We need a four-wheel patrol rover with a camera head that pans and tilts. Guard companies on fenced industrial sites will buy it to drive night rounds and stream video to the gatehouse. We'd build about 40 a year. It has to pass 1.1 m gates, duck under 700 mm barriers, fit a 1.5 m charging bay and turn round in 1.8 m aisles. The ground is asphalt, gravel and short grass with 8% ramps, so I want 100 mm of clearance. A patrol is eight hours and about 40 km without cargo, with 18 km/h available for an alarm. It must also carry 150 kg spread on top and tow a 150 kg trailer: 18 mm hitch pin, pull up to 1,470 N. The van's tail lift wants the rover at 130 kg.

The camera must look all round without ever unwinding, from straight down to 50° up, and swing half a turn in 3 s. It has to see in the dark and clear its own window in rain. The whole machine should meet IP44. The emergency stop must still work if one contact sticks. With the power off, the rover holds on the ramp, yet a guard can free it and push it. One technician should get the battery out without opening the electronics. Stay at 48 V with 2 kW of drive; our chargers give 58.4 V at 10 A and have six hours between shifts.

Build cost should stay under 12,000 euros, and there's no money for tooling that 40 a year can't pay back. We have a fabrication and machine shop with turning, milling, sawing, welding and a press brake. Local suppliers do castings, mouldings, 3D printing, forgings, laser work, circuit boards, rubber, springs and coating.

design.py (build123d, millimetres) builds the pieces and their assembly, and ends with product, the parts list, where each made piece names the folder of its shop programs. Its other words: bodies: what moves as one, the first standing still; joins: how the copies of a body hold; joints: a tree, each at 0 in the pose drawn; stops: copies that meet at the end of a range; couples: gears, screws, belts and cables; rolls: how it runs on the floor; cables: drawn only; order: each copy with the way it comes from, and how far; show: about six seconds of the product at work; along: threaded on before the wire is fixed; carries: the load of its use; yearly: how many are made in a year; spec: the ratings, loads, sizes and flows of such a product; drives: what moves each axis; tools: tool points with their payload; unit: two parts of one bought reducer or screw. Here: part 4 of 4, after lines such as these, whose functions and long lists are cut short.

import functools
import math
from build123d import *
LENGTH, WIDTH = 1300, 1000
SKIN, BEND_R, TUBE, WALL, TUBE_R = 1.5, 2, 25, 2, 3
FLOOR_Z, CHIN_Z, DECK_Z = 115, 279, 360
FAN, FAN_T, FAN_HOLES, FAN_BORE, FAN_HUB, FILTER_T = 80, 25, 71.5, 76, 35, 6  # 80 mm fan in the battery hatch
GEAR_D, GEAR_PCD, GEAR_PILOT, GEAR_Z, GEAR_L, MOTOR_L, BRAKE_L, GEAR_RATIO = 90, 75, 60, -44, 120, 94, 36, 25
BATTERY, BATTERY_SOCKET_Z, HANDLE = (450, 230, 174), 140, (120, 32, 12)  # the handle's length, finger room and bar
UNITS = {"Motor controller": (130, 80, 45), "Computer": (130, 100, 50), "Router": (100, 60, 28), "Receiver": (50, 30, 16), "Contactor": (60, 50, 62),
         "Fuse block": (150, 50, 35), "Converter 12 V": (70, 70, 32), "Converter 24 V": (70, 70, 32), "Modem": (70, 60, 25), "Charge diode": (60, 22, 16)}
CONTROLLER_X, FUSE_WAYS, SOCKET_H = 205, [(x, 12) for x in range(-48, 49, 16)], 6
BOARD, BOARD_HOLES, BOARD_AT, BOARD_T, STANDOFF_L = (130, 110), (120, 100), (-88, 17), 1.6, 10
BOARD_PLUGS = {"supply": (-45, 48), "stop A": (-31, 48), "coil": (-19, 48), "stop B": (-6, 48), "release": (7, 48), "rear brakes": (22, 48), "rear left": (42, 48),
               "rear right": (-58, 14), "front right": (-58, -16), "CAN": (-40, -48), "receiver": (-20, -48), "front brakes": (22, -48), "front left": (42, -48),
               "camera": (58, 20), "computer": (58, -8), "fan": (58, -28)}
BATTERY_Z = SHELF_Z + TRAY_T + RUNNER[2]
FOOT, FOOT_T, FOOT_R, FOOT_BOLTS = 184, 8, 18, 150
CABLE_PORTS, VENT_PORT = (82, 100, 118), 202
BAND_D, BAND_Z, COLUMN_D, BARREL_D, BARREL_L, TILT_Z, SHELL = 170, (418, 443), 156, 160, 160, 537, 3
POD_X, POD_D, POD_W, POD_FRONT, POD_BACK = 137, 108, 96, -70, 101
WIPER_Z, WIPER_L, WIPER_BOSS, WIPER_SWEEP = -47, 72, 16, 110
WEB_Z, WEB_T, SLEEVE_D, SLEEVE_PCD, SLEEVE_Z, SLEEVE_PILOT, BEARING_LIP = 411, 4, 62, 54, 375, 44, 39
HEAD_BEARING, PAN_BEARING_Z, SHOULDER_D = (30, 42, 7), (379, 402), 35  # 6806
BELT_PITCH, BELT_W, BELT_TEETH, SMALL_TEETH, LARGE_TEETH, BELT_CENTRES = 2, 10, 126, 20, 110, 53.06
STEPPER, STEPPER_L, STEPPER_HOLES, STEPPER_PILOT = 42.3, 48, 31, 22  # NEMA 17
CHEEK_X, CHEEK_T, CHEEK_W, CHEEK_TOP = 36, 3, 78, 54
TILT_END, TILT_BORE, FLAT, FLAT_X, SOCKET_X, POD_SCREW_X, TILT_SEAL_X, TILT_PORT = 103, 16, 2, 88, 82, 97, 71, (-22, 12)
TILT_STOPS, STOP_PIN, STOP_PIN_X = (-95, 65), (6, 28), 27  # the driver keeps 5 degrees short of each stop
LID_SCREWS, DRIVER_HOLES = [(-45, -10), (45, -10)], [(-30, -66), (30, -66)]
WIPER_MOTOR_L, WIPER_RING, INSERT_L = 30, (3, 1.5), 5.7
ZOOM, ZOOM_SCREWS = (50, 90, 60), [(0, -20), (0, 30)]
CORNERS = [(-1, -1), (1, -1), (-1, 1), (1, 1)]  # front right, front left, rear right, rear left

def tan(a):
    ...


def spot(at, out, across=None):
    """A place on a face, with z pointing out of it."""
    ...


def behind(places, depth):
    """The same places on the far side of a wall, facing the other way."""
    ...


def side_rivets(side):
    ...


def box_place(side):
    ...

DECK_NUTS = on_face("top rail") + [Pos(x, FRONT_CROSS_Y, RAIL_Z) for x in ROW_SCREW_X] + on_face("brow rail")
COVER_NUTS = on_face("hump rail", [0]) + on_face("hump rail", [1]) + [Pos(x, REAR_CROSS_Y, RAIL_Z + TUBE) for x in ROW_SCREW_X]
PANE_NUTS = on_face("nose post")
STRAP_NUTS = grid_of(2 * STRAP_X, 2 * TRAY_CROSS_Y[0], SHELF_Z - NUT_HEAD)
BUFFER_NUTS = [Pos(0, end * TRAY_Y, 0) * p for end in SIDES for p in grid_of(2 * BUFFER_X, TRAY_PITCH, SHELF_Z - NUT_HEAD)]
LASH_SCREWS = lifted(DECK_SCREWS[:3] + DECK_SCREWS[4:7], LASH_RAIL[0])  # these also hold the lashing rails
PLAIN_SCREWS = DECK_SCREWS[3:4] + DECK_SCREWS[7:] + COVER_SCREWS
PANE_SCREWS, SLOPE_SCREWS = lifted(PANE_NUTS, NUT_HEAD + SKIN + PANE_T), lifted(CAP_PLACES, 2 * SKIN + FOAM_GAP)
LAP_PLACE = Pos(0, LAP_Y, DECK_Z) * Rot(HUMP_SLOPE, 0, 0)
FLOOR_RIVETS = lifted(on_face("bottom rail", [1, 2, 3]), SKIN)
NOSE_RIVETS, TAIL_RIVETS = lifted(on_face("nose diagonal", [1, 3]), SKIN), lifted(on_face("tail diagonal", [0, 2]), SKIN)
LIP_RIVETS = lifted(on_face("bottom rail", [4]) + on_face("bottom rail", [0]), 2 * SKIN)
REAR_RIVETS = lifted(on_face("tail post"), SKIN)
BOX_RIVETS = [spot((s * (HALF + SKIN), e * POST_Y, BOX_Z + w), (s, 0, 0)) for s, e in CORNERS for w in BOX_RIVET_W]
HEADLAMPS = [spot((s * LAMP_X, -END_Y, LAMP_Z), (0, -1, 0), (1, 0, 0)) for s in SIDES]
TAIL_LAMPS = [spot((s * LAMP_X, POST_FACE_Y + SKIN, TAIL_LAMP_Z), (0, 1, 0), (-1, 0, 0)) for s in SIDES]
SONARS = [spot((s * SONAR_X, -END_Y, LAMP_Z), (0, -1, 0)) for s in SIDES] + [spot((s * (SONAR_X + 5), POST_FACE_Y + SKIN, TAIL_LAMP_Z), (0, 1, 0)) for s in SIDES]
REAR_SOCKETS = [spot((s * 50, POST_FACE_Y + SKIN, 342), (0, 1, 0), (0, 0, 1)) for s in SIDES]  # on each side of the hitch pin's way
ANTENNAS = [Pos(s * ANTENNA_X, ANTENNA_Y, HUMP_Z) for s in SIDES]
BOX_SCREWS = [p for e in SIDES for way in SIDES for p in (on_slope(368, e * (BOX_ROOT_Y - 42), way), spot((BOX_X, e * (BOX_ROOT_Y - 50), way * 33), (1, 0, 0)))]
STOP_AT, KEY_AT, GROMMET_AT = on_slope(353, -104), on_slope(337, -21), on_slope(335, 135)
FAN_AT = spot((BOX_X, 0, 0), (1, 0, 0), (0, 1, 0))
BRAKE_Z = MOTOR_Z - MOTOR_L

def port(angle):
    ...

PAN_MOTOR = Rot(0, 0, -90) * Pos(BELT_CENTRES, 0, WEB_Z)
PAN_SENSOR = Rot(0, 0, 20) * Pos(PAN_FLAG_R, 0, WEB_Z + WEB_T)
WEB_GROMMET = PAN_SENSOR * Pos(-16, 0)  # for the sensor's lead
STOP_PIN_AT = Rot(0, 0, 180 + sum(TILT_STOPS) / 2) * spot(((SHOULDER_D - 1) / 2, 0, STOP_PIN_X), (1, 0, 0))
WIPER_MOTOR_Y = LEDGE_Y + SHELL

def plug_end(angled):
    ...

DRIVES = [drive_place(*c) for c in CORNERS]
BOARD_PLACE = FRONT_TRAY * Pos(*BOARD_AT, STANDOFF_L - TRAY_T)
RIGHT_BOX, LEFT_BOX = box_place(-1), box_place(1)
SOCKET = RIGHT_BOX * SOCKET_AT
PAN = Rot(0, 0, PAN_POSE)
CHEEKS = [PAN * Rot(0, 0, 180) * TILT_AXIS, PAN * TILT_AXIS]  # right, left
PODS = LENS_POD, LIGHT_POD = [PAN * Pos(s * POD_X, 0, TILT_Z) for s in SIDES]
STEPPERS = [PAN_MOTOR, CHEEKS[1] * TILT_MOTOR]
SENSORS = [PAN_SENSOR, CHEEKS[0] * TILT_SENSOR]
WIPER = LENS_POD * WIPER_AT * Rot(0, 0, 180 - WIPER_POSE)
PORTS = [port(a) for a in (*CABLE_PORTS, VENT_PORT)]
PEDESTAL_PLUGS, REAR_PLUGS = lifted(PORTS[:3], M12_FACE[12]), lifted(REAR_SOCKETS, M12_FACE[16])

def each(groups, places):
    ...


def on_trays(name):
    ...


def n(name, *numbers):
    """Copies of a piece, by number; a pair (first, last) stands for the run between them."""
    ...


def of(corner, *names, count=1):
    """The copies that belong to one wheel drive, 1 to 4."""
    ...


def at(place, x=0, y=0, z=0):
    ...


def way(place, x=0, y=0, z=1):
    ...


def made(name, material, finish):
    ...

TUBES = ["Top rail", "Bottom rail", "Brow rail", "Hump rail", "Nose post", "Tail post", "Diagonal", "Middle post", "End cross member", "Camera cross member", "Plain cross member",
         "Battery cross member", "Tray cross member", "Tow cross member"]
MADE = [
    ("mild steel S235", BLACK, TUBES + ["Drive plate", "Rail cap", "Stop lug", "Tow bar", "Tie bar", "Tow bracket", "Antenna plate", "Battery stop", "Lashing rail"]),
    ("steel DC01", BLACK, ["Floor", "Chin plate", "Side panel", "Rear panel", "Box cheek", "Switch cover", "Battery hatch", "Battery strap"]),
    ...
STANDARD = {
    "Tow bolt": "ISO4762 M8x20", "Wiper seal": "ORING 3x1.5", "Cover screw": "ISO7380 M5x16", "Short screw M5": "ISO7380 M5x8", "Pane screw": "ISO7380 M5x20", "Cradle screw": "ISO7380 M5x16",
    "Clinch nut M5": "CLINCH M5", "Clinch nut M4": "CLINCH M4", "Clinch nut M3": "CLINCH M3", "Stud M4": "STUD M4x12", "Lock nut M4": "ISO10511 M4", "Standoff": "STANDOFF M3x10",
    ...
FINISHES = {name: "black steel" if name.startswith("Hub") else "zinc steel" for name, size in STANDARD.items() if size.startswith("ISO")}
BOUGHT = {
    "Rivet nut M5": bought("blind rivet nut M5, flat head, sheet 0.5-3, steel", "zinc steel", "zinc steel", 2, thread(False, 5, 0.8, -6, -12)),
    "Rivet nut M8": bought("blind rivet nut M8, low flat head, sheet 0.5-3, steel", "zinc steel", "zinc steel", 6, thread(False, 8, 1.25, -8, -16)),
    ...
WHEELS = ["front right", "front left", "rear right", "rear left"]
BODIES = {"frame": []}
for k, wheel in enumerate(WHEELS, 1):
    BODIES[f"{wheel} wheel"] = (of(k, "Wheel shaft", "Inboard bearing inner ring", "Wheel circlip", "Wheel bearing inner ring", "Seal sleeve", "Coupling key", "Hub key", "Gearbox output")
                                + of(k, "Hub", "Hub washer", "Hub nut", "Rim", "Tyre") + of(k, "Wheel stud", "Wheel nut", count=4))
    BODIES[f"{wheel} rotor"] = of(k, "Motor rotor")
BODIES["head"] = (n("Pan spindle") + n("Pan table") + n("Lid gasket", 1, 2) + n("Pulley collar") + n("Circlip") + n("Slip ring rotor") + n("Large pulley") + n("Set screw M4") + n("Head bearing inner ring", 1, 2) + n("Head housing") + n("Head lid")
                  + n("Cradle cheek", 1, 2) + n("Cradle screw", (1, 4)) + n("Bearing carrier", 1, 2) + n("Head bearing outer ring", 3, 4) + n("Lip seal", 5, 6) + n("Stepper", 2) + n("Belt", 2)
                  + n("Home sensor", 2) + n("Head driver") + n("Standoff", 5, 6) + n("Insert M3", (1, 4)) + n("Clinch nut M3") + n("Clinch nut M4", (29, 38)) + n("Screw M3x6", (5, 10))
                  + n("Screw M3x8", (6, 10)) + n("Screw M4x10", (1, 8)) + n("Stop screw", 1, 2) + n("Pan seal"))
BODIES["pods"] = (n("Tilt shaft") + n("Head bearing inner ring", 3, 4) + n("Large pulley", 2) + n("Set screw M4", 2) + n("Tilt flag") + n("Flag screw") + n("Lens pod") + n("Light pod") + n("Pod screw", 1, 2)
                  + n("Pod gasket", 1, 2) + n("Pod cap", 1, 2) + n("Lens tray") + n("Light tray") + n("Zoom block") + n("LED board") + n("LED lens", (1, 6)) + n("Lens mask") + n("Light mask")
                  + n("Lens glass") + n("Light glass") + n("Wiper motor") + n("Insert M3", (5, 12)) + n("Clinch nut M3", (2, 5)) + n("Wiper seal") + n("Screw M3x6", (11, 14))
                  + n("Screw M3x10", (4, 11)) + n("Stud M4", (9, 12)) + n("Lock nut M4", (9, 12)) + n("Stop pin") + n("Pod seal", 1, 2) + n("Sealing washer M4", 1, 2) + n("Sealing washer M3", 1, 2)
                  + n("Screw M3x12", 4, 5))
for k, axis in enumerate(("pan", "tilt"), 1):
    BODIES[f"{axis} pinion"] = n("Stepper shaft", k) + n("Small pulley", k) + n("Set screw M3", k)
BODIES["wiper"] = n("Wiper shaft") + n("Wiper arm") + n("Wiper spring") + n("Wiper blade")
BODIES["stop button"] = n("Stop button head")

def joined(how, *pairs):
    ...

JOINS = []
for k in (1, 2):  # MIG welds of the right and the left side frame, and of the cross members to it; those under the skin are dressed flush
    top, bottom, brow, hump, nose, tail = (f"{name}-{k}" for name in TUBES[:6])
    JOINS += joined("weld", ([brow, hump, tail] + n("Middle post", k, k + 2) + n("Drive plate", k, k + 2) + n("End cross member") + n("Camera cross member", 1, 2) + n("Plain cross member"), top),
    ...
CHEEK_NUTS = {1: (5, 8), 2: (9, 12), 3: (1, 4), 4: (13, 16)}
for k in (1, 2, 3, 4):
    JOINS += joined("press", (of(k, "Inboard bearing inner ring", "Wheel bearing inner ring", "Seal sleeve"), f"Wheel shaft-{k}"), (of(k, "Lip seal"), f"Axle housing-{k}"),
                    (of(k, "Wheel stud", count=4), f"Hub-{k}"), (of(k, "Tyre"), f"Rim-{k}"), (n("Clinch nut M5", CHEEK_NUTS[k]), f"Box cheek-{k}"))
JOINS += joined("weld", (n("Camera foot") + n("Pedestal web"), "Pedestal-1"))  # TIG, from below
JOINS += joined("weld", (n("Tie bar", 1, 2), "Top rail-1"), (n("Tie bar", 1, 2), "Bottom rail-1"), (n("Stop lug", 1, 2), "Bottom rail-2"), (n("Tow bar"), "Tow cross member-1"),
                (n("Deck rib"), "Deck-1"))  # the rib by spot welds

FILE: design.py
JOINS += joined("press", (n("Clinch nut M3", (6, 11)), "Battery tray-1"), (n("Stud M4", 9, 10), "Pod cap-1"), (n("Stud M4", 11, 12), "Pod cap-2"), (n("Clinch nut M4", (35, 38)), "Pan table-1"),
                (n("Stud M4", (1, 4)), "Lamp panel-1"), (n("Stud M4", (5, 8)), "Rear panel-1"), (n("Clinch nut M4", (1, 10)) + n("Standoff", (1, 4)), "Front tray-1"),
                (n("Clinch nut M4", (11, 26)), "Rear tray-1"), (n("Clinch nut M4", 27, 28) + n("Grommet"), "Switch cover-1"), (n("Standoff", 5, 6) + n("Clinch nut M3"), "Cradle cheek-1"),
                (n("Clinch nut M3", 2, 3), "Light tray-1"), (n("Clinch nut M3", 4, 5), "Lens tray-1"), (n("Insert M3", (1, 4)), "Head lid-1"), (n("Stop pin"), "Tilt shaft-1"), (n("Pan seal"), "Head housing-1"),
                (n("Insert M3", (5, 8)), "Lens pod-1"), (n("Insert M3", (9, 12)), "Light pod-1"), (n("Web grommet"), "Pedestal web-1"))
JOINS += joined("glue", (n("Lid gasket", 1, 2), "Head housing-1"), (n("Pod gasket"), "Lens pod-1"), (n("Pod gasket", 2), "Light pod-1"),
                *[(n("Box seal", k), f"Side panel-{k}") for k in (1, 2)], (n("Lap gasket"), "Deck-1"), (n("Outlet mat", 1, 2), "Floor-1"), (n("Battery pad", 2), "Battery stop-1"),
                *[(n("Lamp gasket", k), lamp) for k, lamp in enumerate(n("Headlamp", 1, 2) + n("Tail lamp", 1, 2), 1)])
JOINS += joined("glue", (n("Deck gasket"), "Top rail-1"), (n("Brow gasket"), "Brow rail-1"), (n("Cover gasket"), "Hump rail-1"), (n("Battery pad"), "Battery tray-1"),
                (n("Lens mask") + n("Wiper motor"), "Lens pod-1"), (n("Light mask"), "Light pod-1"), (n("Lens glass"), "Lens mask-1"), (n("Light glass"), "Light mask-1"),
                (n("LED lens", (1, 6)), "LED board-1"), (n("Wiper spring"), "Wiper arm-1"), (n("Wiper arm"), "Wiper shaft-1"), (n("Slip ring rotor"), "Pan spindle-1"))
JOINS += joined("clamp", (n("Wiper blade"), "Wiper spring-1"))
JOINS += joined("glue", (n("Brake relay"), "Controller board-1"))  # soldered


def hinge(name, on, moves, place, axis=(0, 0, 1), **more):
    return {"name": name, "type": "hinge", "on": on, "moves": moves, "at": at(place), "axis": way(place, *axis), **more}


JOINTS = [hinge(f"{wheel} {part}", "frame", f"{wheel} {part}", drive, (0, 0, side)) for wheel, drive, (side, _) in zip(WHEELS, DRIVES, CORNERS) for part in ("wheel", "rotor")] + [
    hinge("pan", "frame", "head", Pos(0, 0, PAN_BEARING_Z[1])),
    hinge("pan pinion", "frame", "pan pinion", STEPPERS[0]),
    hinge("tilt", "head", "pods", CHEEKS[0], range=list(TILT_STOPS)),
    hinge("tilt pinion", "head", "tilt pinion", STEPPERS[1], (0, 0, -1)),
    hinge("wiper", "pods", "wiper", WIPER, (0, 0, -1), range=[0, WIPER_SWEEP]),
    {"name": "stop button", "type": "slide", "on": "frame", "moves": "stop button", "at": at(RIGHT_BOX * STOP_AT), "axis": way(RIGHT_BOX * STOP_AT, z=-1), "range": [0, 5],
     "holds_by": ["Stop button head-1", "Stop button body-1"]},
]


# ---- Order of assembly
def put(names, direction=None, travel=40, **more):
    return {"put": names, **({"from": list(direction), "travel": travel} if direction else {}), **more}


def driven(name, places, first=1, travel=30):
    """Fasteners that go in along their own axes; those that point the same way share a step."""
    ways = {}
    for k, place in enumerate(places, first):
        ways.setdefault(tuple(way(place)), []).append(f"{name}-{k}")
    return [put(names, direction, travel) for direction, names in ways.items()]


def group(name, *steps_):
    return {"group": name, "steps": list(steps_)}


TOP, BOTTOM, FRONT, BACK, RIGHT, LEFT = (0, 0, 1), (0, 0, -1), (0, -1, 0), (0, 1, 0), (-1, 0, 0), (1, 0, 0)
AHEAD, ASTERN = way(PAN, 0, -1, 0), way(PAN, 0, 1, 0)
OUT = [way(c) for c in CHEEKS]


def side_frame(k):
    return group(f"side frame {k}", put(n("Bottom rail", k)), put(n("Diagonal", k, k + 2), TOP, 60), put(n("Middle post", k, k + 2) + n("Drive plate", k, k + 2) + n(("Tie bar", "Stop lug")[k - 1], 1, 2), TOP, 250),
                 put(n("Nose post", k) + n("Tail post", k), TOP, 60), put(n("Top rail", k), TOP), put(n("Brow rail", k), RIGHT), put(n("Hump rail", k), TOP), put(n("Rail cap", k), TOP))


def drive_steps(k):
    out, back = way(DRIVES[k - 1]), way(DRIVES[k - 1], z=-1)
    bearing = lambda which: of(k, f"{which} bearing outer ring", f"{which} bearing inner ring")  # each is pressed on by its inner ring; the outer rings then slide into the housing by hand
    return [group(f"wheel shaft {k}", put(of(k, "Wheel shaft")), put(bearing("Inboard"), back, 100), put(of(k, "Wheel circlip"), back, 80), put(bearing("Wheel"), out, 120), put(of(k, "Seal sleeve"), out, 110),
                  put(of(k, "Coupling key"), TOP)),
            group(f"drive {k}", put(of(k, "Axle housing")), put([f"@wheel shaft {k}"], back, 210), put(of(k, "Lip seal"), out, 100), put(of(k, "Motor bell"), back, 90),
                  put(of(k, "Gearbox case", "Gearbox output", "Motor case", "Motor rotor", "Brake"), back, 70), put(of(k, "Tie screw", count=4), out, 120), put(of(k, "Hub key"), TOP)),
            put([f"@drive {k}"], out, 320), put(of(k, "Flange screw", count=6), out),
            group(f"hub {k}", put(of(k, "Hub")), put(of(k, "Wheel stud", count=4), back)), put([f"@hub {k}"], out, 90), put(of(k, "Hub washer"), out), put(of(k, "Hub nut"), out),
            group(f"wheel {k}", put(of(k, "Rim")), put(of(k, "Tyre"), out, 200)), put([f"@wheel {k}"], out, 200), put(of(k, "Wheel nut", count=4), out)]


def box_steps(k, cover):
    return [put([cover], (2 * k - 3, 0, 0), 100), *driven("Short screw M5", each([box_place(2 * k - 3)], BOX_SCREWS), 8 * k - 7)]


SKIN_RIVETS = FLOOR_RIVETS + NOSE_RIVETS + TAIL_RIVETS + side_rivets(-1) + side_rivets(1) + REAR_RIVETS
BOX_NUTS = behind(each([RIGHT_BOX, LEFT_BOX], BOX_SCREWS), 2 * SKIN)
SLOPE_OUT, SLOPE_IN = way(RIGHT_BOX * STOP_AT), way(RIGHT_BOX * STOP_AT, z=-1)
ORDER = [
    side_frame(1), side_frame(2), put(["@side frame 1"]),
    group("tow member", put(n("Tow cross member")), put(n("Tow bar"), LEFT, 400)), put([c for name in TUBES[8:13] for c in n(name, 1, 2)], LEFT), put(["@tow member"], LEFT), put(["@side frame 2"], LEFT),
    *driven("Rivet nut M5", DECK_NUTS + COVER_NUTS + PANE_NUTS + STRAP_NUTS + BUFFER_NUTS), put(n("Rivet nut M8", (1, 4)), TOP),
    put(n("Side panel"), RIGHT), put(n("Side panel", 2), LEFT), group("floor", put(n("Floor")), put(n("Outlet mat", 1, 2), TOP)), put(["@floor"], BOTTOM), put(n("Chin plate", 1, 2), BOTTOM),
    group("rear panel", put(n("Rear panel")), put(n("Stud M4", (5, 8)), BACK), put(n("Lamp gasket", 3, 4), FRONT), put(n("Tail lamp", 1, 2), FRONT), put(n("Lock nut M4", (5, 8)), FRONT),
          put(n("Ultrasonic sensor", 3, 4) + n("Rear socket", 1, 2), BACK),
          put(n("Sensor nut", 3, 4) + n("Thin nut M16", 1, 2), FRONT)),
    put(["@rear panel"], BACK, 60), *driven("Skin rivet", SKIN_RIVETS), put(n("Seam rivet", (1, 4)), BOTTOM),
    group("battery tray", put(n("Battery tray")), put(n("Clinch nut M3", (6, 11)), BOTTOM), put(n("Battery runner", 1, 2), TOP), put(n("Runner screw", (1, 6)), TOP), put(n("Battery pad"), TOP)),
    put(["@battery tray"], path=[[0, 0, 40], [650, 0, 0]]), put(n("Battery strap", 1, 2), path=[[0, 0, 4], [0, -268, 0], [0, 0, 260]]), put(n("Cover screw", (15, 18)), TOP), put(n("Rubber mount", (1, 8)), TOP),
    put(n("Battery"), LEFT, 650), group("battery stop", put(n("Battery stop")), put(n("Battery pad", 2), RIGHT)), put(["@battery stop"], LEFT, 150), put(n("Battery screw", 1, 2), LEFT),
    *[step for k, (first, last) in CHEEK_NUTS.items() for step in (group(f"cheek {k}", put(n("Box cheek", k)), *driven("Clinch nut M5", BOX_NUTS[first - 1:last], first, 6)),
                                                                  put([f"@cheek {k}"], (CORNERS[k - 1][0], 0, 0)))],
    *driven("Long rivet", LIP_RIVETS + BOX_RIVETS),
    put(n("Tow bracket"), BACK), put(n("Tow bolt", 1, 2), BACK, 60),
    group("board", put(n("Controller board")), put(n("Brake relay"), TOP)),
    group("front tray", put(n("Front tray")), put(n("Clinch nut M4", (1, 10)) + n("Standoff", (1, 4)), BOTTOM),
          put(n("Motor controller", 1, 2) + n("Computer") + n("Router") + n("Receiver"), TOP), put(["@board"], TOP), put(n("Unit screw", (1, 10)) + n("Screw M3x6", (1, 4)), TOP)),
    put(["@front tray"], TOP, 260),
    group("rear tray", put(n("Rear tray")), put(n("Clinch nut M4", (11, 26)), BOTTOM),
          put(n("Motor controller", 3, 4) + n("Contactor") + n("Fuse block") + n("Converter 12 V") + n("Converter 24 V") + n("Modem") + n("Charge diode"), TOP), put(n("Unit screw", (11, 26)), TOP)),
    put(["@rear tray"], path=[[0, 0, 20], [0, 93, 0], [0, 0, 240]]), put(n("Short screw M5", (17, 24)), TOP),
    group("switch cover", put(n("Switch cover")), put(n("Clinch nut M4", 27, 28), LEFT), put(n("Socket shell") + n("Socket insert"), RIGHT), put(n("Unit screw", 27, 28), RIGHT),
          put(n("Stop button body") + n("Stop button head"), SLOPE_OUT), put(n("Key switch") + n("Grommet"), SLOPE_OUT), put(n("Switch nut", 1, 2), SLOPE_IN, 20), put(n("Stop button contacts") + n("Key switch contacts"), SLOPE_IN, 10)),
    put(n("Upper cable tie", 1, 2) + n("Lower cable tie", 1, 2), in_place="threaded"), put(n("Box seal"), RIGHT), put(n("Box seal", 2), LEFT),
    group("hatch", put(n("Battery hatch")), put(n("Fan filter"), LEFT), put(n("Fan screw", (1, 4)), LEFT, 50), put(n("Fan"), RIGHT), put(n("Lock nut M4", (13, 16)), RIGHT)),
    *box_steps(1, "@switch cover"), *box_steps(2, "@hatch"),
    *[step for k in (1, 2, 3, 4) for step in drive_steps(k)],
    group("lamp panel", put(n("Lamp panel")), put(n("Stud M4", (1, 4)), FRONT), put(n("Lamp gasket", 1, 2), BACK), put(n("Headlamp", 1, 2), BACK), put(n("Lock nut M4", (1, 4)), BACK),
          put(n("Ultrasonic sensor", 1, 2), FRONT), put(n("Sensor nut", 1, 2), BACK)),
    put(["@lamp panel"], path=[[0, 0, 100]]), put(n("Lamp pane"), FRONT), put(n("Pane screw", (1, 4)), FRONT),
    put(n("Deck gasket") + n("Brow gasket") + n("Cover gasket"), TOP), group("deck", put(n("Deck")), put(n("Deck rib"), BOTTOM), put(n("Lap gasket"), way(LAP_PLACE)), put(n("Lap washer", 1, 2), way(LAP_PLACE))),
    put(["@deck"], TOP), put(n("Hump cover"), TOP),
    group("rear cover", put(n("Rear cover")), put(n("Cellular antenna") + n("Satellite antenna"), TOP), put(n("Antenna plate", 1, 2), BOTTOM), put(n("Thin nut M16", 3, 4), BOTTOM)), put(["@rear cover"], TOP),
    put(n("Lashing rail", 1, 2), TOP), *driven("Cover screw", PLAIN_SCREWS), *driven("Lashing screw", LASH_SCREWS), *driven("Cover screw", SLOPE_SCREWS, 19),
    group("pan sleeve", put(n("Pan sleeve")), put(n("Head bearing outer ring", 2) + n("Head bearing inner ring", 2), BOTTOM), put(n("Bearing spacer"), BOTTOM),
          put(n("Head bearing outer ring") + n("Head bearing inner ring"), BOTTOM)),
    group("spindle", put(n("Pan spindle")), put(n("Large pulley"), BOTTOM, 70), put(n("Set screw M4"), way(PAN, 1, 0, 0)), put(n("Pulley collar"), BOTTOM, 50), put(n("Belt"), in_place="wound")),
    *[group(f"stepper {k}", put(n("Stepper", k) + n("Stepper shaft", k)), put(n("Small pulley", k), way(p)), put(n("Set screw M3", k), way(p, 1, 0, 0))) for k, p in enumerate(STEPPERS, 1)],
    *[group(f"carrier {k}", put(n("Bearing carrier", k)), put(n("Head bearing outer ring", k + 2) + n("Head bearing inner ring", k + 2), OUT[2 - k])) for k in (1, 2)],
    group("right cheek", put(n("Cradle cheek")), put(n("Clinch nut M4", (29, 31)) + n("Clinch nut M3") + n("Standoff", 5, 6), OUT[1]), put(["@carrier 1"], OUT[0]), put(n("Screw M4x10", (5, 7)), OUT[0]),
          put(n("Home sensor", 2) + n("Head driver"), OUT[0]), put(n("Screw M3x8", 6) + n("Screw M3x6", 5, 6), OUT[0])),
    group("left cheek", put(n("Cradle cheek", 2)), put(n("Clinch nut M4", (32, 34)), OUT[0]), put(["@carrier 2"], OUT[1]), put(n("Screw M4x10", 8) + n("Stop screw", 1, 2), OUT[1]), put(["@stepper 2"], OUT[0]),
          put(n("Screw M3x6", (7, 10)), OUT[1])),
    group("tilt pulley", put(n("Large pulley", 2)), put(n("Belt", 2), in_place="wound")),
    group("cradle", put(n("Tilt shaft")), put(n("Stop pin"), way(CHEEKS[1] * STOP_PIN_AT)), put(["@right cheek"], OUT[0], 110), put(["@left cheek"], OUT[1], 130), put(["@tilt pulley"], OUT[1], 70),
          put(n("Set screw M4", 2), BOTTOM, 12), put(n("Tilt flag"), OUT[0], 70), put(n("Flag screw"), BOTTOM, 12), put(n("Lip seal", 5), OUT[0]), put(n("Lip seal", 6), OUT[1])),
    group("lid", put(n("Head lid")), put(n("Insert M3", 1, 2), OUT[0]), put(n("Insert M3", 3, 4), OUT[1])),
    group("wiper motor", put(n("Wiper motor") + n("Wiper shaft")), put(n("Wiper seal"), AHEAD)),
    group("blade", put(n("Wiper spring")), put(n("Wiper blade"), way(WIPER, 1, 0, 0))), group("wiper arm", put(n("Wiper arm")), put(["@blade"], way(WIPER, 1, 0, 0), 80)),
    group("lens pod", put(n("Lens pod")), put(n("Pod seal"), OUT[1], 10), put(n("Insert M3", (5, 8)), ASTERN), put(["@wiper motor"], path=[way(PAN, 0, 38, 0), [0, 0, 40], way(PAN, 0, 160, 0)]), put(n("Lens mask"), AHEAD),
          put(n("Lens glass"), AHEAD), put(["@wiper arm"], AHEAD), put(n("Pod gasket"), ASTERN)),
    group("light pod", put(n("Light pod")), put(n("Pod seal", 2), OUT[0], 10), put(n("Insert M3", (9, 12)), ASTERN), put(n("Light mask"), AHEAD), put(n("Light glass"), AHEAD), put(n("Pod gasket", 2), ASTERN)),
    *[group(f"cap {k}", put(n("Pod cap", k)), put(n("Stud M4", 7 + 2 * k, 8 + 2 * k), ASTERN)) for k in (1, 2)],
    group("lens insert", put(n("Lens tray")), put(n("Clinch nut M3", 4, 5), TOP), put(["@cap 1"], ASTERN), put(n("Lock nut M4", 9, 10), AHEAD, 160), put(n("Zoom block"), TOP), put(n("Screw M3x6", 13, 14), BOTTOM)),
    group("light insert", put(n("Light tray")), put(n("Clinch nut M3", 2, 3), ASTERN), put(["@cap 2"], ASTERN), put(n("Lock nut M4", 11, 12), path=[way(PAN, 0, -20, 0), [0, 0, 80]]),
          put(n("LED board"), AHEAD), put(n("Screw M3x6", 11, 12), AHEAD), put(n("LED lens", (1, 6)), AHEAD)),
    group("table", put(n("Pan table")), put(n("Clinch nut M4", (35, 38)), TOP)),
    group("housing", put(n("Head housing")), put(["@table"], TOP, 110), put(n("Screw M4x10", (1, 4)), BOTTOM), put(n("Lid gasket", 1, 2), TOP), put(n("Pan seal"), BOTTOM)),
    group("pedestal", put(n("Pedestal")), put(n("Pedestal web"), TOP), put(n("Camera foot"), BOTTOM),
          *[put([name], way(p)) for name, p in zip(n("Pedestal socket", (1, 3)) + n("Vent"), PORTS)], *driven("Thin nut M12", behind(PORTS, 0), travel=15),
          put(["@pan sleeve"], BOTTOM, 70), put(n("Screw M3x10", (1, 3)), TOP), put(["@stepper 1"], BOTTOM, 90), put(n("Home sensor") + n("Web grommet"), TOP), put(n("Screw M3x8", (1, 5)), TOP),
          put(["@spindle"], TOP, 80), put(n("Circlip"), BOTTOM), put(n("Bearing retainer"), BOTTOM), put(n("Slip ring") + n("Slip ring rotor"), BOTTOM, 60),
          put(n("Screw M3x12", (1, 3)), BOTTOM)),
    put(n("Foot gasket"), TOP), put(["@pedestal"], TOP), put(n("Foot screw", (1, 4)), TOP),
    put(["@housing"], TOP, 50), put(["@cradle"], TOP, 110), put(n("Cradle screw", (1, 4)), TOP, 150),
    put(["@lid"], TOP, 70), put(n("Screw M3x8", 7, 8), OUT[0]), put(n("Screw M3x8", 9, 10), OUT[1]), put(["@lens pod"], OUT[0]), put(["@light pod"], OUT[1]),
    *[put(n(name, 1, 2), path=[[0, 0, -50], way(PAN, 0, -150, 0)]) for name in ("Sealing washer M4", "Pod screw")],
    put(["@lens insert"], ASTERN, 190), put(["@light insert"], ASTERN, 190), put(n("Screw M3x10", (4, 11)), ASTERN), put(n("Sealing washer M3", 1, 2), BOTTOM), put(n("Screw M3x12", 4, 5), BOTTOM),
    *driven("Pedestal plug", PEDESTAL_PLUGS), *driven("Rear plug", REAR_PLUGS),
]


# ---- Cables
BEND_DIAMETERS, LANE_Y = 3.5, 150


def along(d, body, corners):
    """A cable's points and directions, on straight runs with a bend at each corner."""
    corners = [Vector(*c) for c in corners]
    ways = [(b - a).normalized() for a, b in zip(corners, corners[1:])]
    marks = [(corners[0], ways[0])]
    for corner, a, b in zip(corners[1:], ways, ways[1:]):
        back = BEND_DIAMETERS * d * tan(a.get_angle(b) / 2)
        marks += [(corner - a * back, a), (corner + b * back, b)] if back > 0.5 else []
    return [[body, [round(v, 2) for v in p], [round(v, 4) for v in w]] for p, w in marks + [(corners[-1], ways[-1])]]


def draped(points, start, end):
    """The same for a cable that lies loose, between two sockets."""
    points = [start.position, *[Vector(*p) for p in points], end.position]
    ways = [way(start), *[((b - a).normalized() + (c - b).normalized()).normalized() for a, b, c in zip(points, points[1:], points[2:])], way(end, z=-1)]
    return [["frame", [round(v, 2) for v in p], [round(v, 4) for v in w]] for p, w in zip(points, ways)]


def cable(d, through, finish="black rubber"):
    return {"d": d, "finish": finish, "through": through}


def run(d, start, end, level, *turns, stub=4.5):
    """From socket to socket in the body: up to its level, and over the turns (x, y)."""
    first, last = ([at(s), at(s, z=level - s.position.Z if way(s)[2] > 0.99 else stub * d)] for s in (start, end))
    return along(d, "frame", [*first, *[(x, y, level) for x, y in turns], *last[::-1]])


def lead(d, start, end, level, *turns, finish="black rubber", stub=4.5):
    return cable(d, run(d, start, end, level, *turns, stub=stub), finish)


def lane(x, y=LANE_Y):
    """Past the battery, on the right side, rearward."""
    return (x, -y), (x, y)


def socket(name, end, offset=0, copy=0):
    length, _, height = UNITS[name]
    return on_trays(name)[copy] * Pos(end * (length / 2 - 11), offset, height + SOCKET_H)


def fuse(k):
    return on_trays("Fuse block")[0] * Pos(*FUSE_WAYS[k], UNITS["Fuse block"][2] + SOCKET_H)


def plug(name, offset=0):
    return BOARD_PLACE * Pos(*BOARD_PLUGS[name], BOARD_T) * Pos(offset, 0)


def controller(k, motor_end, offset=0):
    return socket("Motor controller", CORNERS[k][1] * (1 if motor_end else -1), offset, k)


def battery(y):
    return spot((BATTERY[0] / 2 + 12, y, BATTERY_Z + BATTERY_SOCKET_Z), (1, 0, 0))


def back_of(place, depth, x=0):
    return behind([place * Pos(x, 0)], depth)[0]


def in_head(d, body, corners):
    return along(d, body, [at(PAN, *c) for c in corners])


def beside(corners, apart):
    """One core of a pair."""
    return [Vector(*c) + Vector(apart, apart, apart) for c in corners]


def ring_lead(angle):
    return Rot(0, 0, angle) * spot((11, 0, SLEEVE_Z - 9), (1, 0, 0))


MOTOR_SOCKETS, BRAKE_SOCKETS = (each(DRIVES, [spot((x, 0, z), (1, 0, 0))]) for x, z in ((44, BRAKE_Z + 30), (43.5, BRAKE_Z - 24)))
LAMPS = HEADLAMPS + TAIL_LAMPS
PLUG_X, PLUG_Z = -CHEEK_X - STANDOFF_L - BOARD_T - 7, TILT_Z + DRIVER_HOLES[0][1] + 21

LIGHT_LEAD = ([(PLUG_X, -8, PLUG_Z), (-70, -8, PLUG_Z), (-70, -47, 512), (-24, -47, 512), (-24, -30, 484), (-24, -2.5, 484), (-23, -2.5, 500)],
              [(TILT_PORT[0], -2.5, 516), (TILT_PORT[0], -2.5, TILT_Z), (POD_X - 10, -2.5, TILT_Z), (POD_X, 80, TILT_Z + 10), (POD_X, 80, TILT_Z + 47), (POD_X, -57, TILT_Z + 47),
               (POD_X, -57, TILT_Z + 35)])
RED, BLUE, GREY = "red rubber", "blue rubber", "grey rubber"
GROMMET, SERVICE_PORT = RIGHT_BOX * GROMMET_AT, SOCKET * Pos(0, -15)
PEDESTAL_TIPS, REAR_TIPS = each(PEDESTAL_PLUGS, [plug_end(False)]), each(REAR_PLUGS, [plug_end(True)])
DECK_LOOPS = [[(2, 162, 398), (-36, 198, 408), (-102, 253, 410), (-149, 341, 405), (-170, 436, 402), (-159, 513, 402), (-107, 570, 402), (-30, 592, 404), (25, 602, 401)],
              [(-40, 160, 390), (-68, 196, 393), (-100, 262, 394), (-151, 339, 392), (-175, 441, 390), (-163, 499, 390), (-118, 548, 390), (-72, 590, 392)],
              [(-80, 128, 398), (-110, 137, 409), (-145, 144, 424), (-191, 151, 435), (-270, 134, 440), (-315, 111, 436), (-327, 90, 410), (-328, 60, 368), (-327, 20, 353), (-327, -52, 353), (-336, -105, 356), (-345, -128, 351)]]
LENS_GAP_X, ZOOM_BACK = ZOOM[0] / 2 + 3.5, ZOOM[1] / 2 + 16

# Rails:  48 V, battery, 100 A fuse in its case, 25 mm2 leads. Through the contactor and four 40 A fuses (2 x 6 mm2) to the four motor controllers, 10.4 A each rated and 31 A peak;
#         ahead of the contactor (10 mm2), through two 10 A fuses, to the converters, so that video and radio outlast a stop.
#         Charging, 58.4 V 10 A: socket, 2 x 6 mm2, the diode that keeps the socket's poles dead, and a 30 A fuse ahead of the contactor.
#         24 V 10 A, converter: controller board, where each branch has its fuse: stop channel A 4 A (contactor coil 0.3 A; head motors 1 A, behind 2 A), channel B 5 A (brakes 4 x 0.8 A,
#         behind 2.5 A an axle, and held at half of that), camera 2 A (0.8 A), and 2.5 A for lamps (1.4 A), ultrasonic sensors (0.2 A) and fan (0.1 A).
#         12 V 10 A, converter: computer (2.1 A), router (0.4 A), modem (0.4 A). 5 V and 3.3 V are made on the controller board, for its chips and the receiver.
# Wheels: each motor's phases (3 x 4 mm2) and Hall encoder reach its own controller in one cable; the controllers hang on one CAN and enable line; each brake is on the board's "brakes" plugs.
#         24 V from the hand pack, on the service port and the "release" plug, frees all four brakes past the brake relay, so that a dead rover can be pushed or towed.
# Stop:   each of the button's two closed contacts has its own cable and plug. A feeds the coils of contactor and brake relay, and the head's three motors; B feeds the brakes, through that relay, and the controllers' enable.
# The board reads both, and stays stopped if they differ. The key switch wakes the battery's protection board.
# Lamps:  each corner's plug serves its lamp, and by a branch its ultrasonic sensor. The fan is on the "fan" plug, and blows over the battery first.
# Radio:  modem and router each have a lead to the right antenna; the modem's GNSS and the receiver each have one to the left antenna.
# Camera: 24 V, the motors' 24 V and RS485 from the "camera" plug, video to the router, and a service line, all through M12 plugs and the slip ring to the head driver, which has both
#         steppers, both home sensors, the LED board (12 V, 0.4 A), and by one cable the zoom block and the wiper motor with its encoder (12 V). In the pods each lead has a loop,
#         so that it is plugged with the insert drawn out.
# Plugs and lugs under the covers aren't drawn: each cable ends on its socket
CABLES = [
    lead(8, battery(80), socket("Contactor", -1, -8), 277, (273, 138), (-60, 126), (-124, 126), finish=RED),
    lead(8, battery(60), socket("Fuse block", 1), 262, (289, 150), (180, 150), stub=6.5),
    lead(8, socket("Contactor", 1, -8), socket("Fuse block", -1, -8), 258, finish=RED),
    lead(6, socket("Contactor", -1, 10), socket("Fuse block", -1, 10), 251, finish=RED),
    lead(9, back_of(SOCKET * Pos(0, 10), 24), socket("Charge diode", -1), 258, (-320, 145)),
    lead(9, socket("Charge diode", 1), fuse(6), 240),
    lead(4, back_of(RIGHT_BOX * KEY_AT, 43), battery(-70), 266, (-264, -10), (-264, -125), (255, -125), finish=GREY),
    lead(9, controller(0, False, 20), fuse(0), 284, *lane(-244, 140)),
    lead(9, controller(1, False, 20), fuse(1), 310, *lane(-244, 140)),
    lead(9, controller(2, False, -20), fuse(2), 320),
    lead(9, controller(3, False, 12), fuse(3), 280),
    lead(5, fuse(4), socket("Converter 12 V", 1, -4), 228, finish=RED),
    lead(5, fuse(5), socket("Converter 24 V", 1, -28), 222, finish=RED),
    *[lead(10, controller(k, True), MOTOR_SOCKETS[k], 323) for k in range(4)],
    lead(6, plug("supply"), socket("Converter 24 V", -1, 12), 222, *lane(-266, 140), finish=RED),
    lead(4, socket("Computer", -1, -24), socket("Converter 12 V", -1, -8), 304, *lane(-252, 175), finish=RED),
    lead(4, socket("Router", -1, -20), socket("Converter 12 V", -1, -28), 242, *lane(-266, 185), finish=RED),
    lead(4, socket("Modem", -1, 10), socket("Converter 12 V", -1, 28), 222, finish=RED),
    lead(4, plug("stop A"), back_of(RIGHT_BOX * STOP_AT, 43, 10), 234, (-244, -140), (-244, -50), finish=GREY),
    lead(4, plug("stop B"), back_of(RIGHT_BOX * STOP_AT, 43, -10), 250, (-252, -140), (-252, -30), finish=GREY),
    lead(4, plug("coil"), socket("Contactor", 1, 10), 244, *lane(-244, 155), finish=GREY),
    lead(5, plug("release"), back_of(SERVICE_PORT, 24, 20), 258, (-272, -140), (-272, -20), finish=RED),
    lead(3, plug("fan"), LEFT_BOX * FAN_AT * spot((-FAN / 2, 0, -FAN_T), (-1, 0, 0)), 250, (-20, -150), (300, -140), (300, -90), finish=GREY),
    lead(4, plug("front brakes", -2), BRAKE_SOCKETS[0], 300),
    lead(4, plug("front brakes", 2), BRAKE_SOCKETS[1], 300),
    lead(4, plug("rear brakes", -2), BRAKE_SOCKETS[2], 300, *lane(-244, 140)),
    lead(4, plug("rear brakes", 2), BRAKE_SOCKETS[3], 304, *lane(-248, 140)),
    lead(5, plug("front right"), back_of(LAMPS[0], 27.5), 288, (-120, -440)),
    lead(5, plug("front left"), back_of(LAMPS[1], 27.5), 290, (80, -440)),
    lead(5, plug("rear right"), back_of(LAMPS[2], 27.5), 290, *lane(-254, 165), (-180, 440)),
    lead(5, plug("rear left"), back_of(LAMPS[3], 27.5), 318, *lane(-246, 140), (40, 440)),
    *[lead(3, back_of(lamp, 27.5, -side * end * 50), back_of(sonar, 30), 0) for lamp, sonar, (side, end) in zip(LAMPS, SONARS, CORNERS)],
    lead(3, plug("receiver"), socket("Receiver", -1), 222, finish=GREY),
    lead(4, plug("computer"), socket("Computer", -1, 4), 232, finish=GREY),
    lead(4, plug("CAN"), controller(1, False, 28), 228, finish=GREY),
    lead(4, controller(1, False, 12), controller(0, False, -28), 318, finish=GREY),
    lead(4, controller(0, False, 28), controller(2, False, 20), 228, *lane(-244, 145), finish=GREY),
    lead(4, controller(2, False, -28), controller(3, False, 28), 272, (-140, 215), (140, 215), finish=GREY),
    lead(5, socket("Computer", 1, -28), socket("Router", 1, 20), 236, finish=BLUE),
    lead(5, socket("Router", -1, -10), socket("Modem", -1, -20), 234, (-100, -310), *lane(-258, 175), finish=BLUE),
    lead(4, socket("Modem", 1, 20), back_of(ANTENNAS[0], 14, 3), 308, (-120, 460)),
    lead(4, socket("Modem", 1, 10), back_of(ANTENNAS[1], 14, 3), 288, (220, 460)),
    lead(3, socket("Router", 1, -18), back_of(ANTENNAS[0], 14, -3), 297, *lane(-262, 175), (-262, 460)),
    lead(3, socket("Receiver", 1), back_of(ANTENNAS[1], 14, -3), 305, *lane(-268, 175), (80, 460)),
    lead(7, plug("camera"), back_of(REAR_SOCKETS[1], 10), 294, *lane(-246, 140), (-40, 440)),
    lead(7, socket("Router", 1, 10), back_of(REAR_SOCKETS[0], 10), 314, *lane(-252, 160), (-100, 440)),
    *[cable(7, draped(loop[::-1], rear, pedestal)) for loop, rear, pedestal in zip(DECK_LOOPS, REAR_TIPS[::-1], PEDESTAL_TIPS)],
    cable(4, run(4, back_of(SERVICE_PORT, 24), back_of(GROMMET, 3), 304, (-335, -60)) + draped(DECK_LOOPS[2][::-1], GROMMET * Pos(0, 0, 1.5), PEDESTAL_TIPS[2])),
    *[cable(3, along(3, "frame", [at(ring_lead(a)), at(ring_lead(a), z=24), at(port(a), z=-30), at(port(a), z=-10)]), GREY) for a in CABLE_PORTS],
    cable(3, along(3, "frame", [at(ring_lead(200)), at(ring_lead(200), z=32), at(PAN_MOTOR, 0, -40, -42), at(PAN_MOTOR, 0, -STEPPER / 2 - 4, -42)]), GREY),
    cable(2, along(2, "frame", [at(ring_lead(20)), at(WEB_GROMMET, z=-49), at(WEB_GROMMET, z=8.5), at(PAN_SENSOR, -6.5, 0, 8.5)]), GREY),
    cable(3.5, in_head(3.5, "head", [(0, 0, 412.1), (0, 0, 458), (0, 50, 458), (-69, 50, PLUG_Z), (-69, 24, PLUG_Z), (PLUG_X, 24, PLUG_Z)]), GREY),
    cable(3, in_head(3, "head", [(PLUG_X, -24, PLUG_Z), (-66, -24, PLUG_Z), (-66, -48, PLUG_Z), (-6, -48, TILT_Z - BELT_CENTRES), (-6, -STEPPER / 2 - 4, TILT_Z - BELT_CENTRES)]), GREY),
    cable(2, along(2, "head", [*[at(PAN, *c) for c in ((PLUG_X + 3, 30.5, PLUG_Z), (PLUG_X + 3, 43, PLUG_Z), (-41.5, 46, 520), (-41.5, 46, 586))], at(SENSORS[1], 21, 0, 2.5), at(SENSORS[1], 6.5, 0, 2.5)]), GREY),
    cable(4, in_head(4, "head", [(PLUG_X, 8, PLUG_Z), (-70, 8, PLUG_Z), (-70, 49, 512), (-24, 49, 512), (-24, 30, 480), (-24, 2.5, 480), (-23, 2.5, 500)])
          + along(4, "pods", [at(PAN, TILT_PORT[0], 2.5, 516), at(PAN, TILT_PORT[0], 2.5, TILT_Z + 2),
                              *[at(LENS_POD, *c) for c in ((LENS_GAP_X, -5, 0), (LENS_GAP_X, 90, 14), (-6, 90, 14), (-6, ZOOM_BACK, 14))]]), BLUE),
    *[cable(1.6, in_head(1.6, "head", beside(LIGHT_LEAD[0], apart)) + in_head(1.6, "pods", beside(LIGHT_LEAD[1], apart)), colour) for apart, colour in ((0.65, RED), (-0.65, "black rubber"))],
    cable(2, along(2, "pods", [at(LENS_POD, *c) for c in ((0, WIPER_MOTOR_Y + WIPER_MOTOR_L, -46), (0, 55, -46), (32, 70, -30), (32, 84, 0), (8, 84, 0), (8, ZOOM_BACK, 0))]), RED),
]

product = {
    "name": "Droneshub rover",
    "yearly": 40,
    "pieces": {**{name: made(name, material, finish) for material, finish, names in MADE for name in names},
               **{name: {"bought": size, **({"finish": FINISHES[name]} if name in FINISHES else {})} for name, size in STANDARD.items()}, **BOUGHT},
    "bodies": BODIES,
    "joins": JOINS,
    "joints": JOINTS,
    "couples": [{"follows": f"{wheel} rotor", "drive": f"{wheel} wheel", "ratio": GEAR_RATIO, "between": of(k, "Motor rotor", "Gearbox output"), "unit": True} for k, wheel in enumerate(WHEELS, 1)]
    + [{"follows": f"{axis} pinion", "drive": axis, "between": n("Small pulley", k) + n("Large pulley", k), "belt": f"Belt-{k}"} for k, axis in enumerate(("pan", "tilt"), 1)],
    "stops": [{"joint": "tilt", "at": angle, "between": ["Stop pin-1", f"Stop screw-{k}"]} for k, angle in enumerate(TILT_STOPS, 1)],
    # 500 W at 3000 rpm is 1.59 N m, and three times that for some seconds; x 25 x 0.95. Turning on the spot on dry asphalt takes 49 N m empty and 99 fully laden.
    # Above 11 km/h the field is weakened at constant power, up to 20 km/h. The steppers give half their 0.55 N m when running; x 5.5
    "drives": [{"joint": f"{wheel} wheel", "by": of(k, "Motor case", "Motor rotor"), "rated": 37.8, "peak": 113, "speed": 1314, "brake": True} for k, wheel in enumerate(WHEELS, 1)]
    + [{"joint": axis, "by": n("Stepper", k) + n("Stepper shaft", k), "rated": 1.5, "peak": 3, "speed": speed} for k, axis, speed in ((1, "pan", 100), (2, "tilt", 80))]
    + [{"joint": "wiper", "by": ["Wiper motor-1", "Wiper shaft-1"], "rated": 0.15, "peak": 0.4, "speed": 180}],
    "rolls": {"along": [0, -1, 0], "wheels": [[f"{wheel} wheel", f"Tyre-{k}"] for k, wheel in enumerate(WHEELS, 1)]},
    "tools": [{"on": "Deck-1", "at": [0, -FOOT, DECK_Z], "payload_kg": 150}],
    "carries": [{"on": ["Deck-1"], "newtons": 1470}],
    "cables": CABLES,
    "order": ORDER,
    "show": [{"move": {"roll": 700, "pan": 60}, "seconds": 1.8}, {"light": True, "seconds": 0.3}, {"move": {"pan": -110, "tilt": 40}, "seconds": 1.7}, {"move": {"tilt": -45, "wiper": WIPER_SWEEP}, "seconds": 1.1},
             {"move": {"roll": 1300, "pan": 0, "tilt": 0, "wiper": 0}, "seconds": 1.6}],
    "spec": {"size": [WIDTH, LENGTH, None], "grams": 130000, "volts": 48, "watts": 2000, "ip": 44, "run_hours": 8,
             "loads": [{"on": "Tow bracket-1", "newtons": 1470, "way": [0, 1, 0]}]},
}
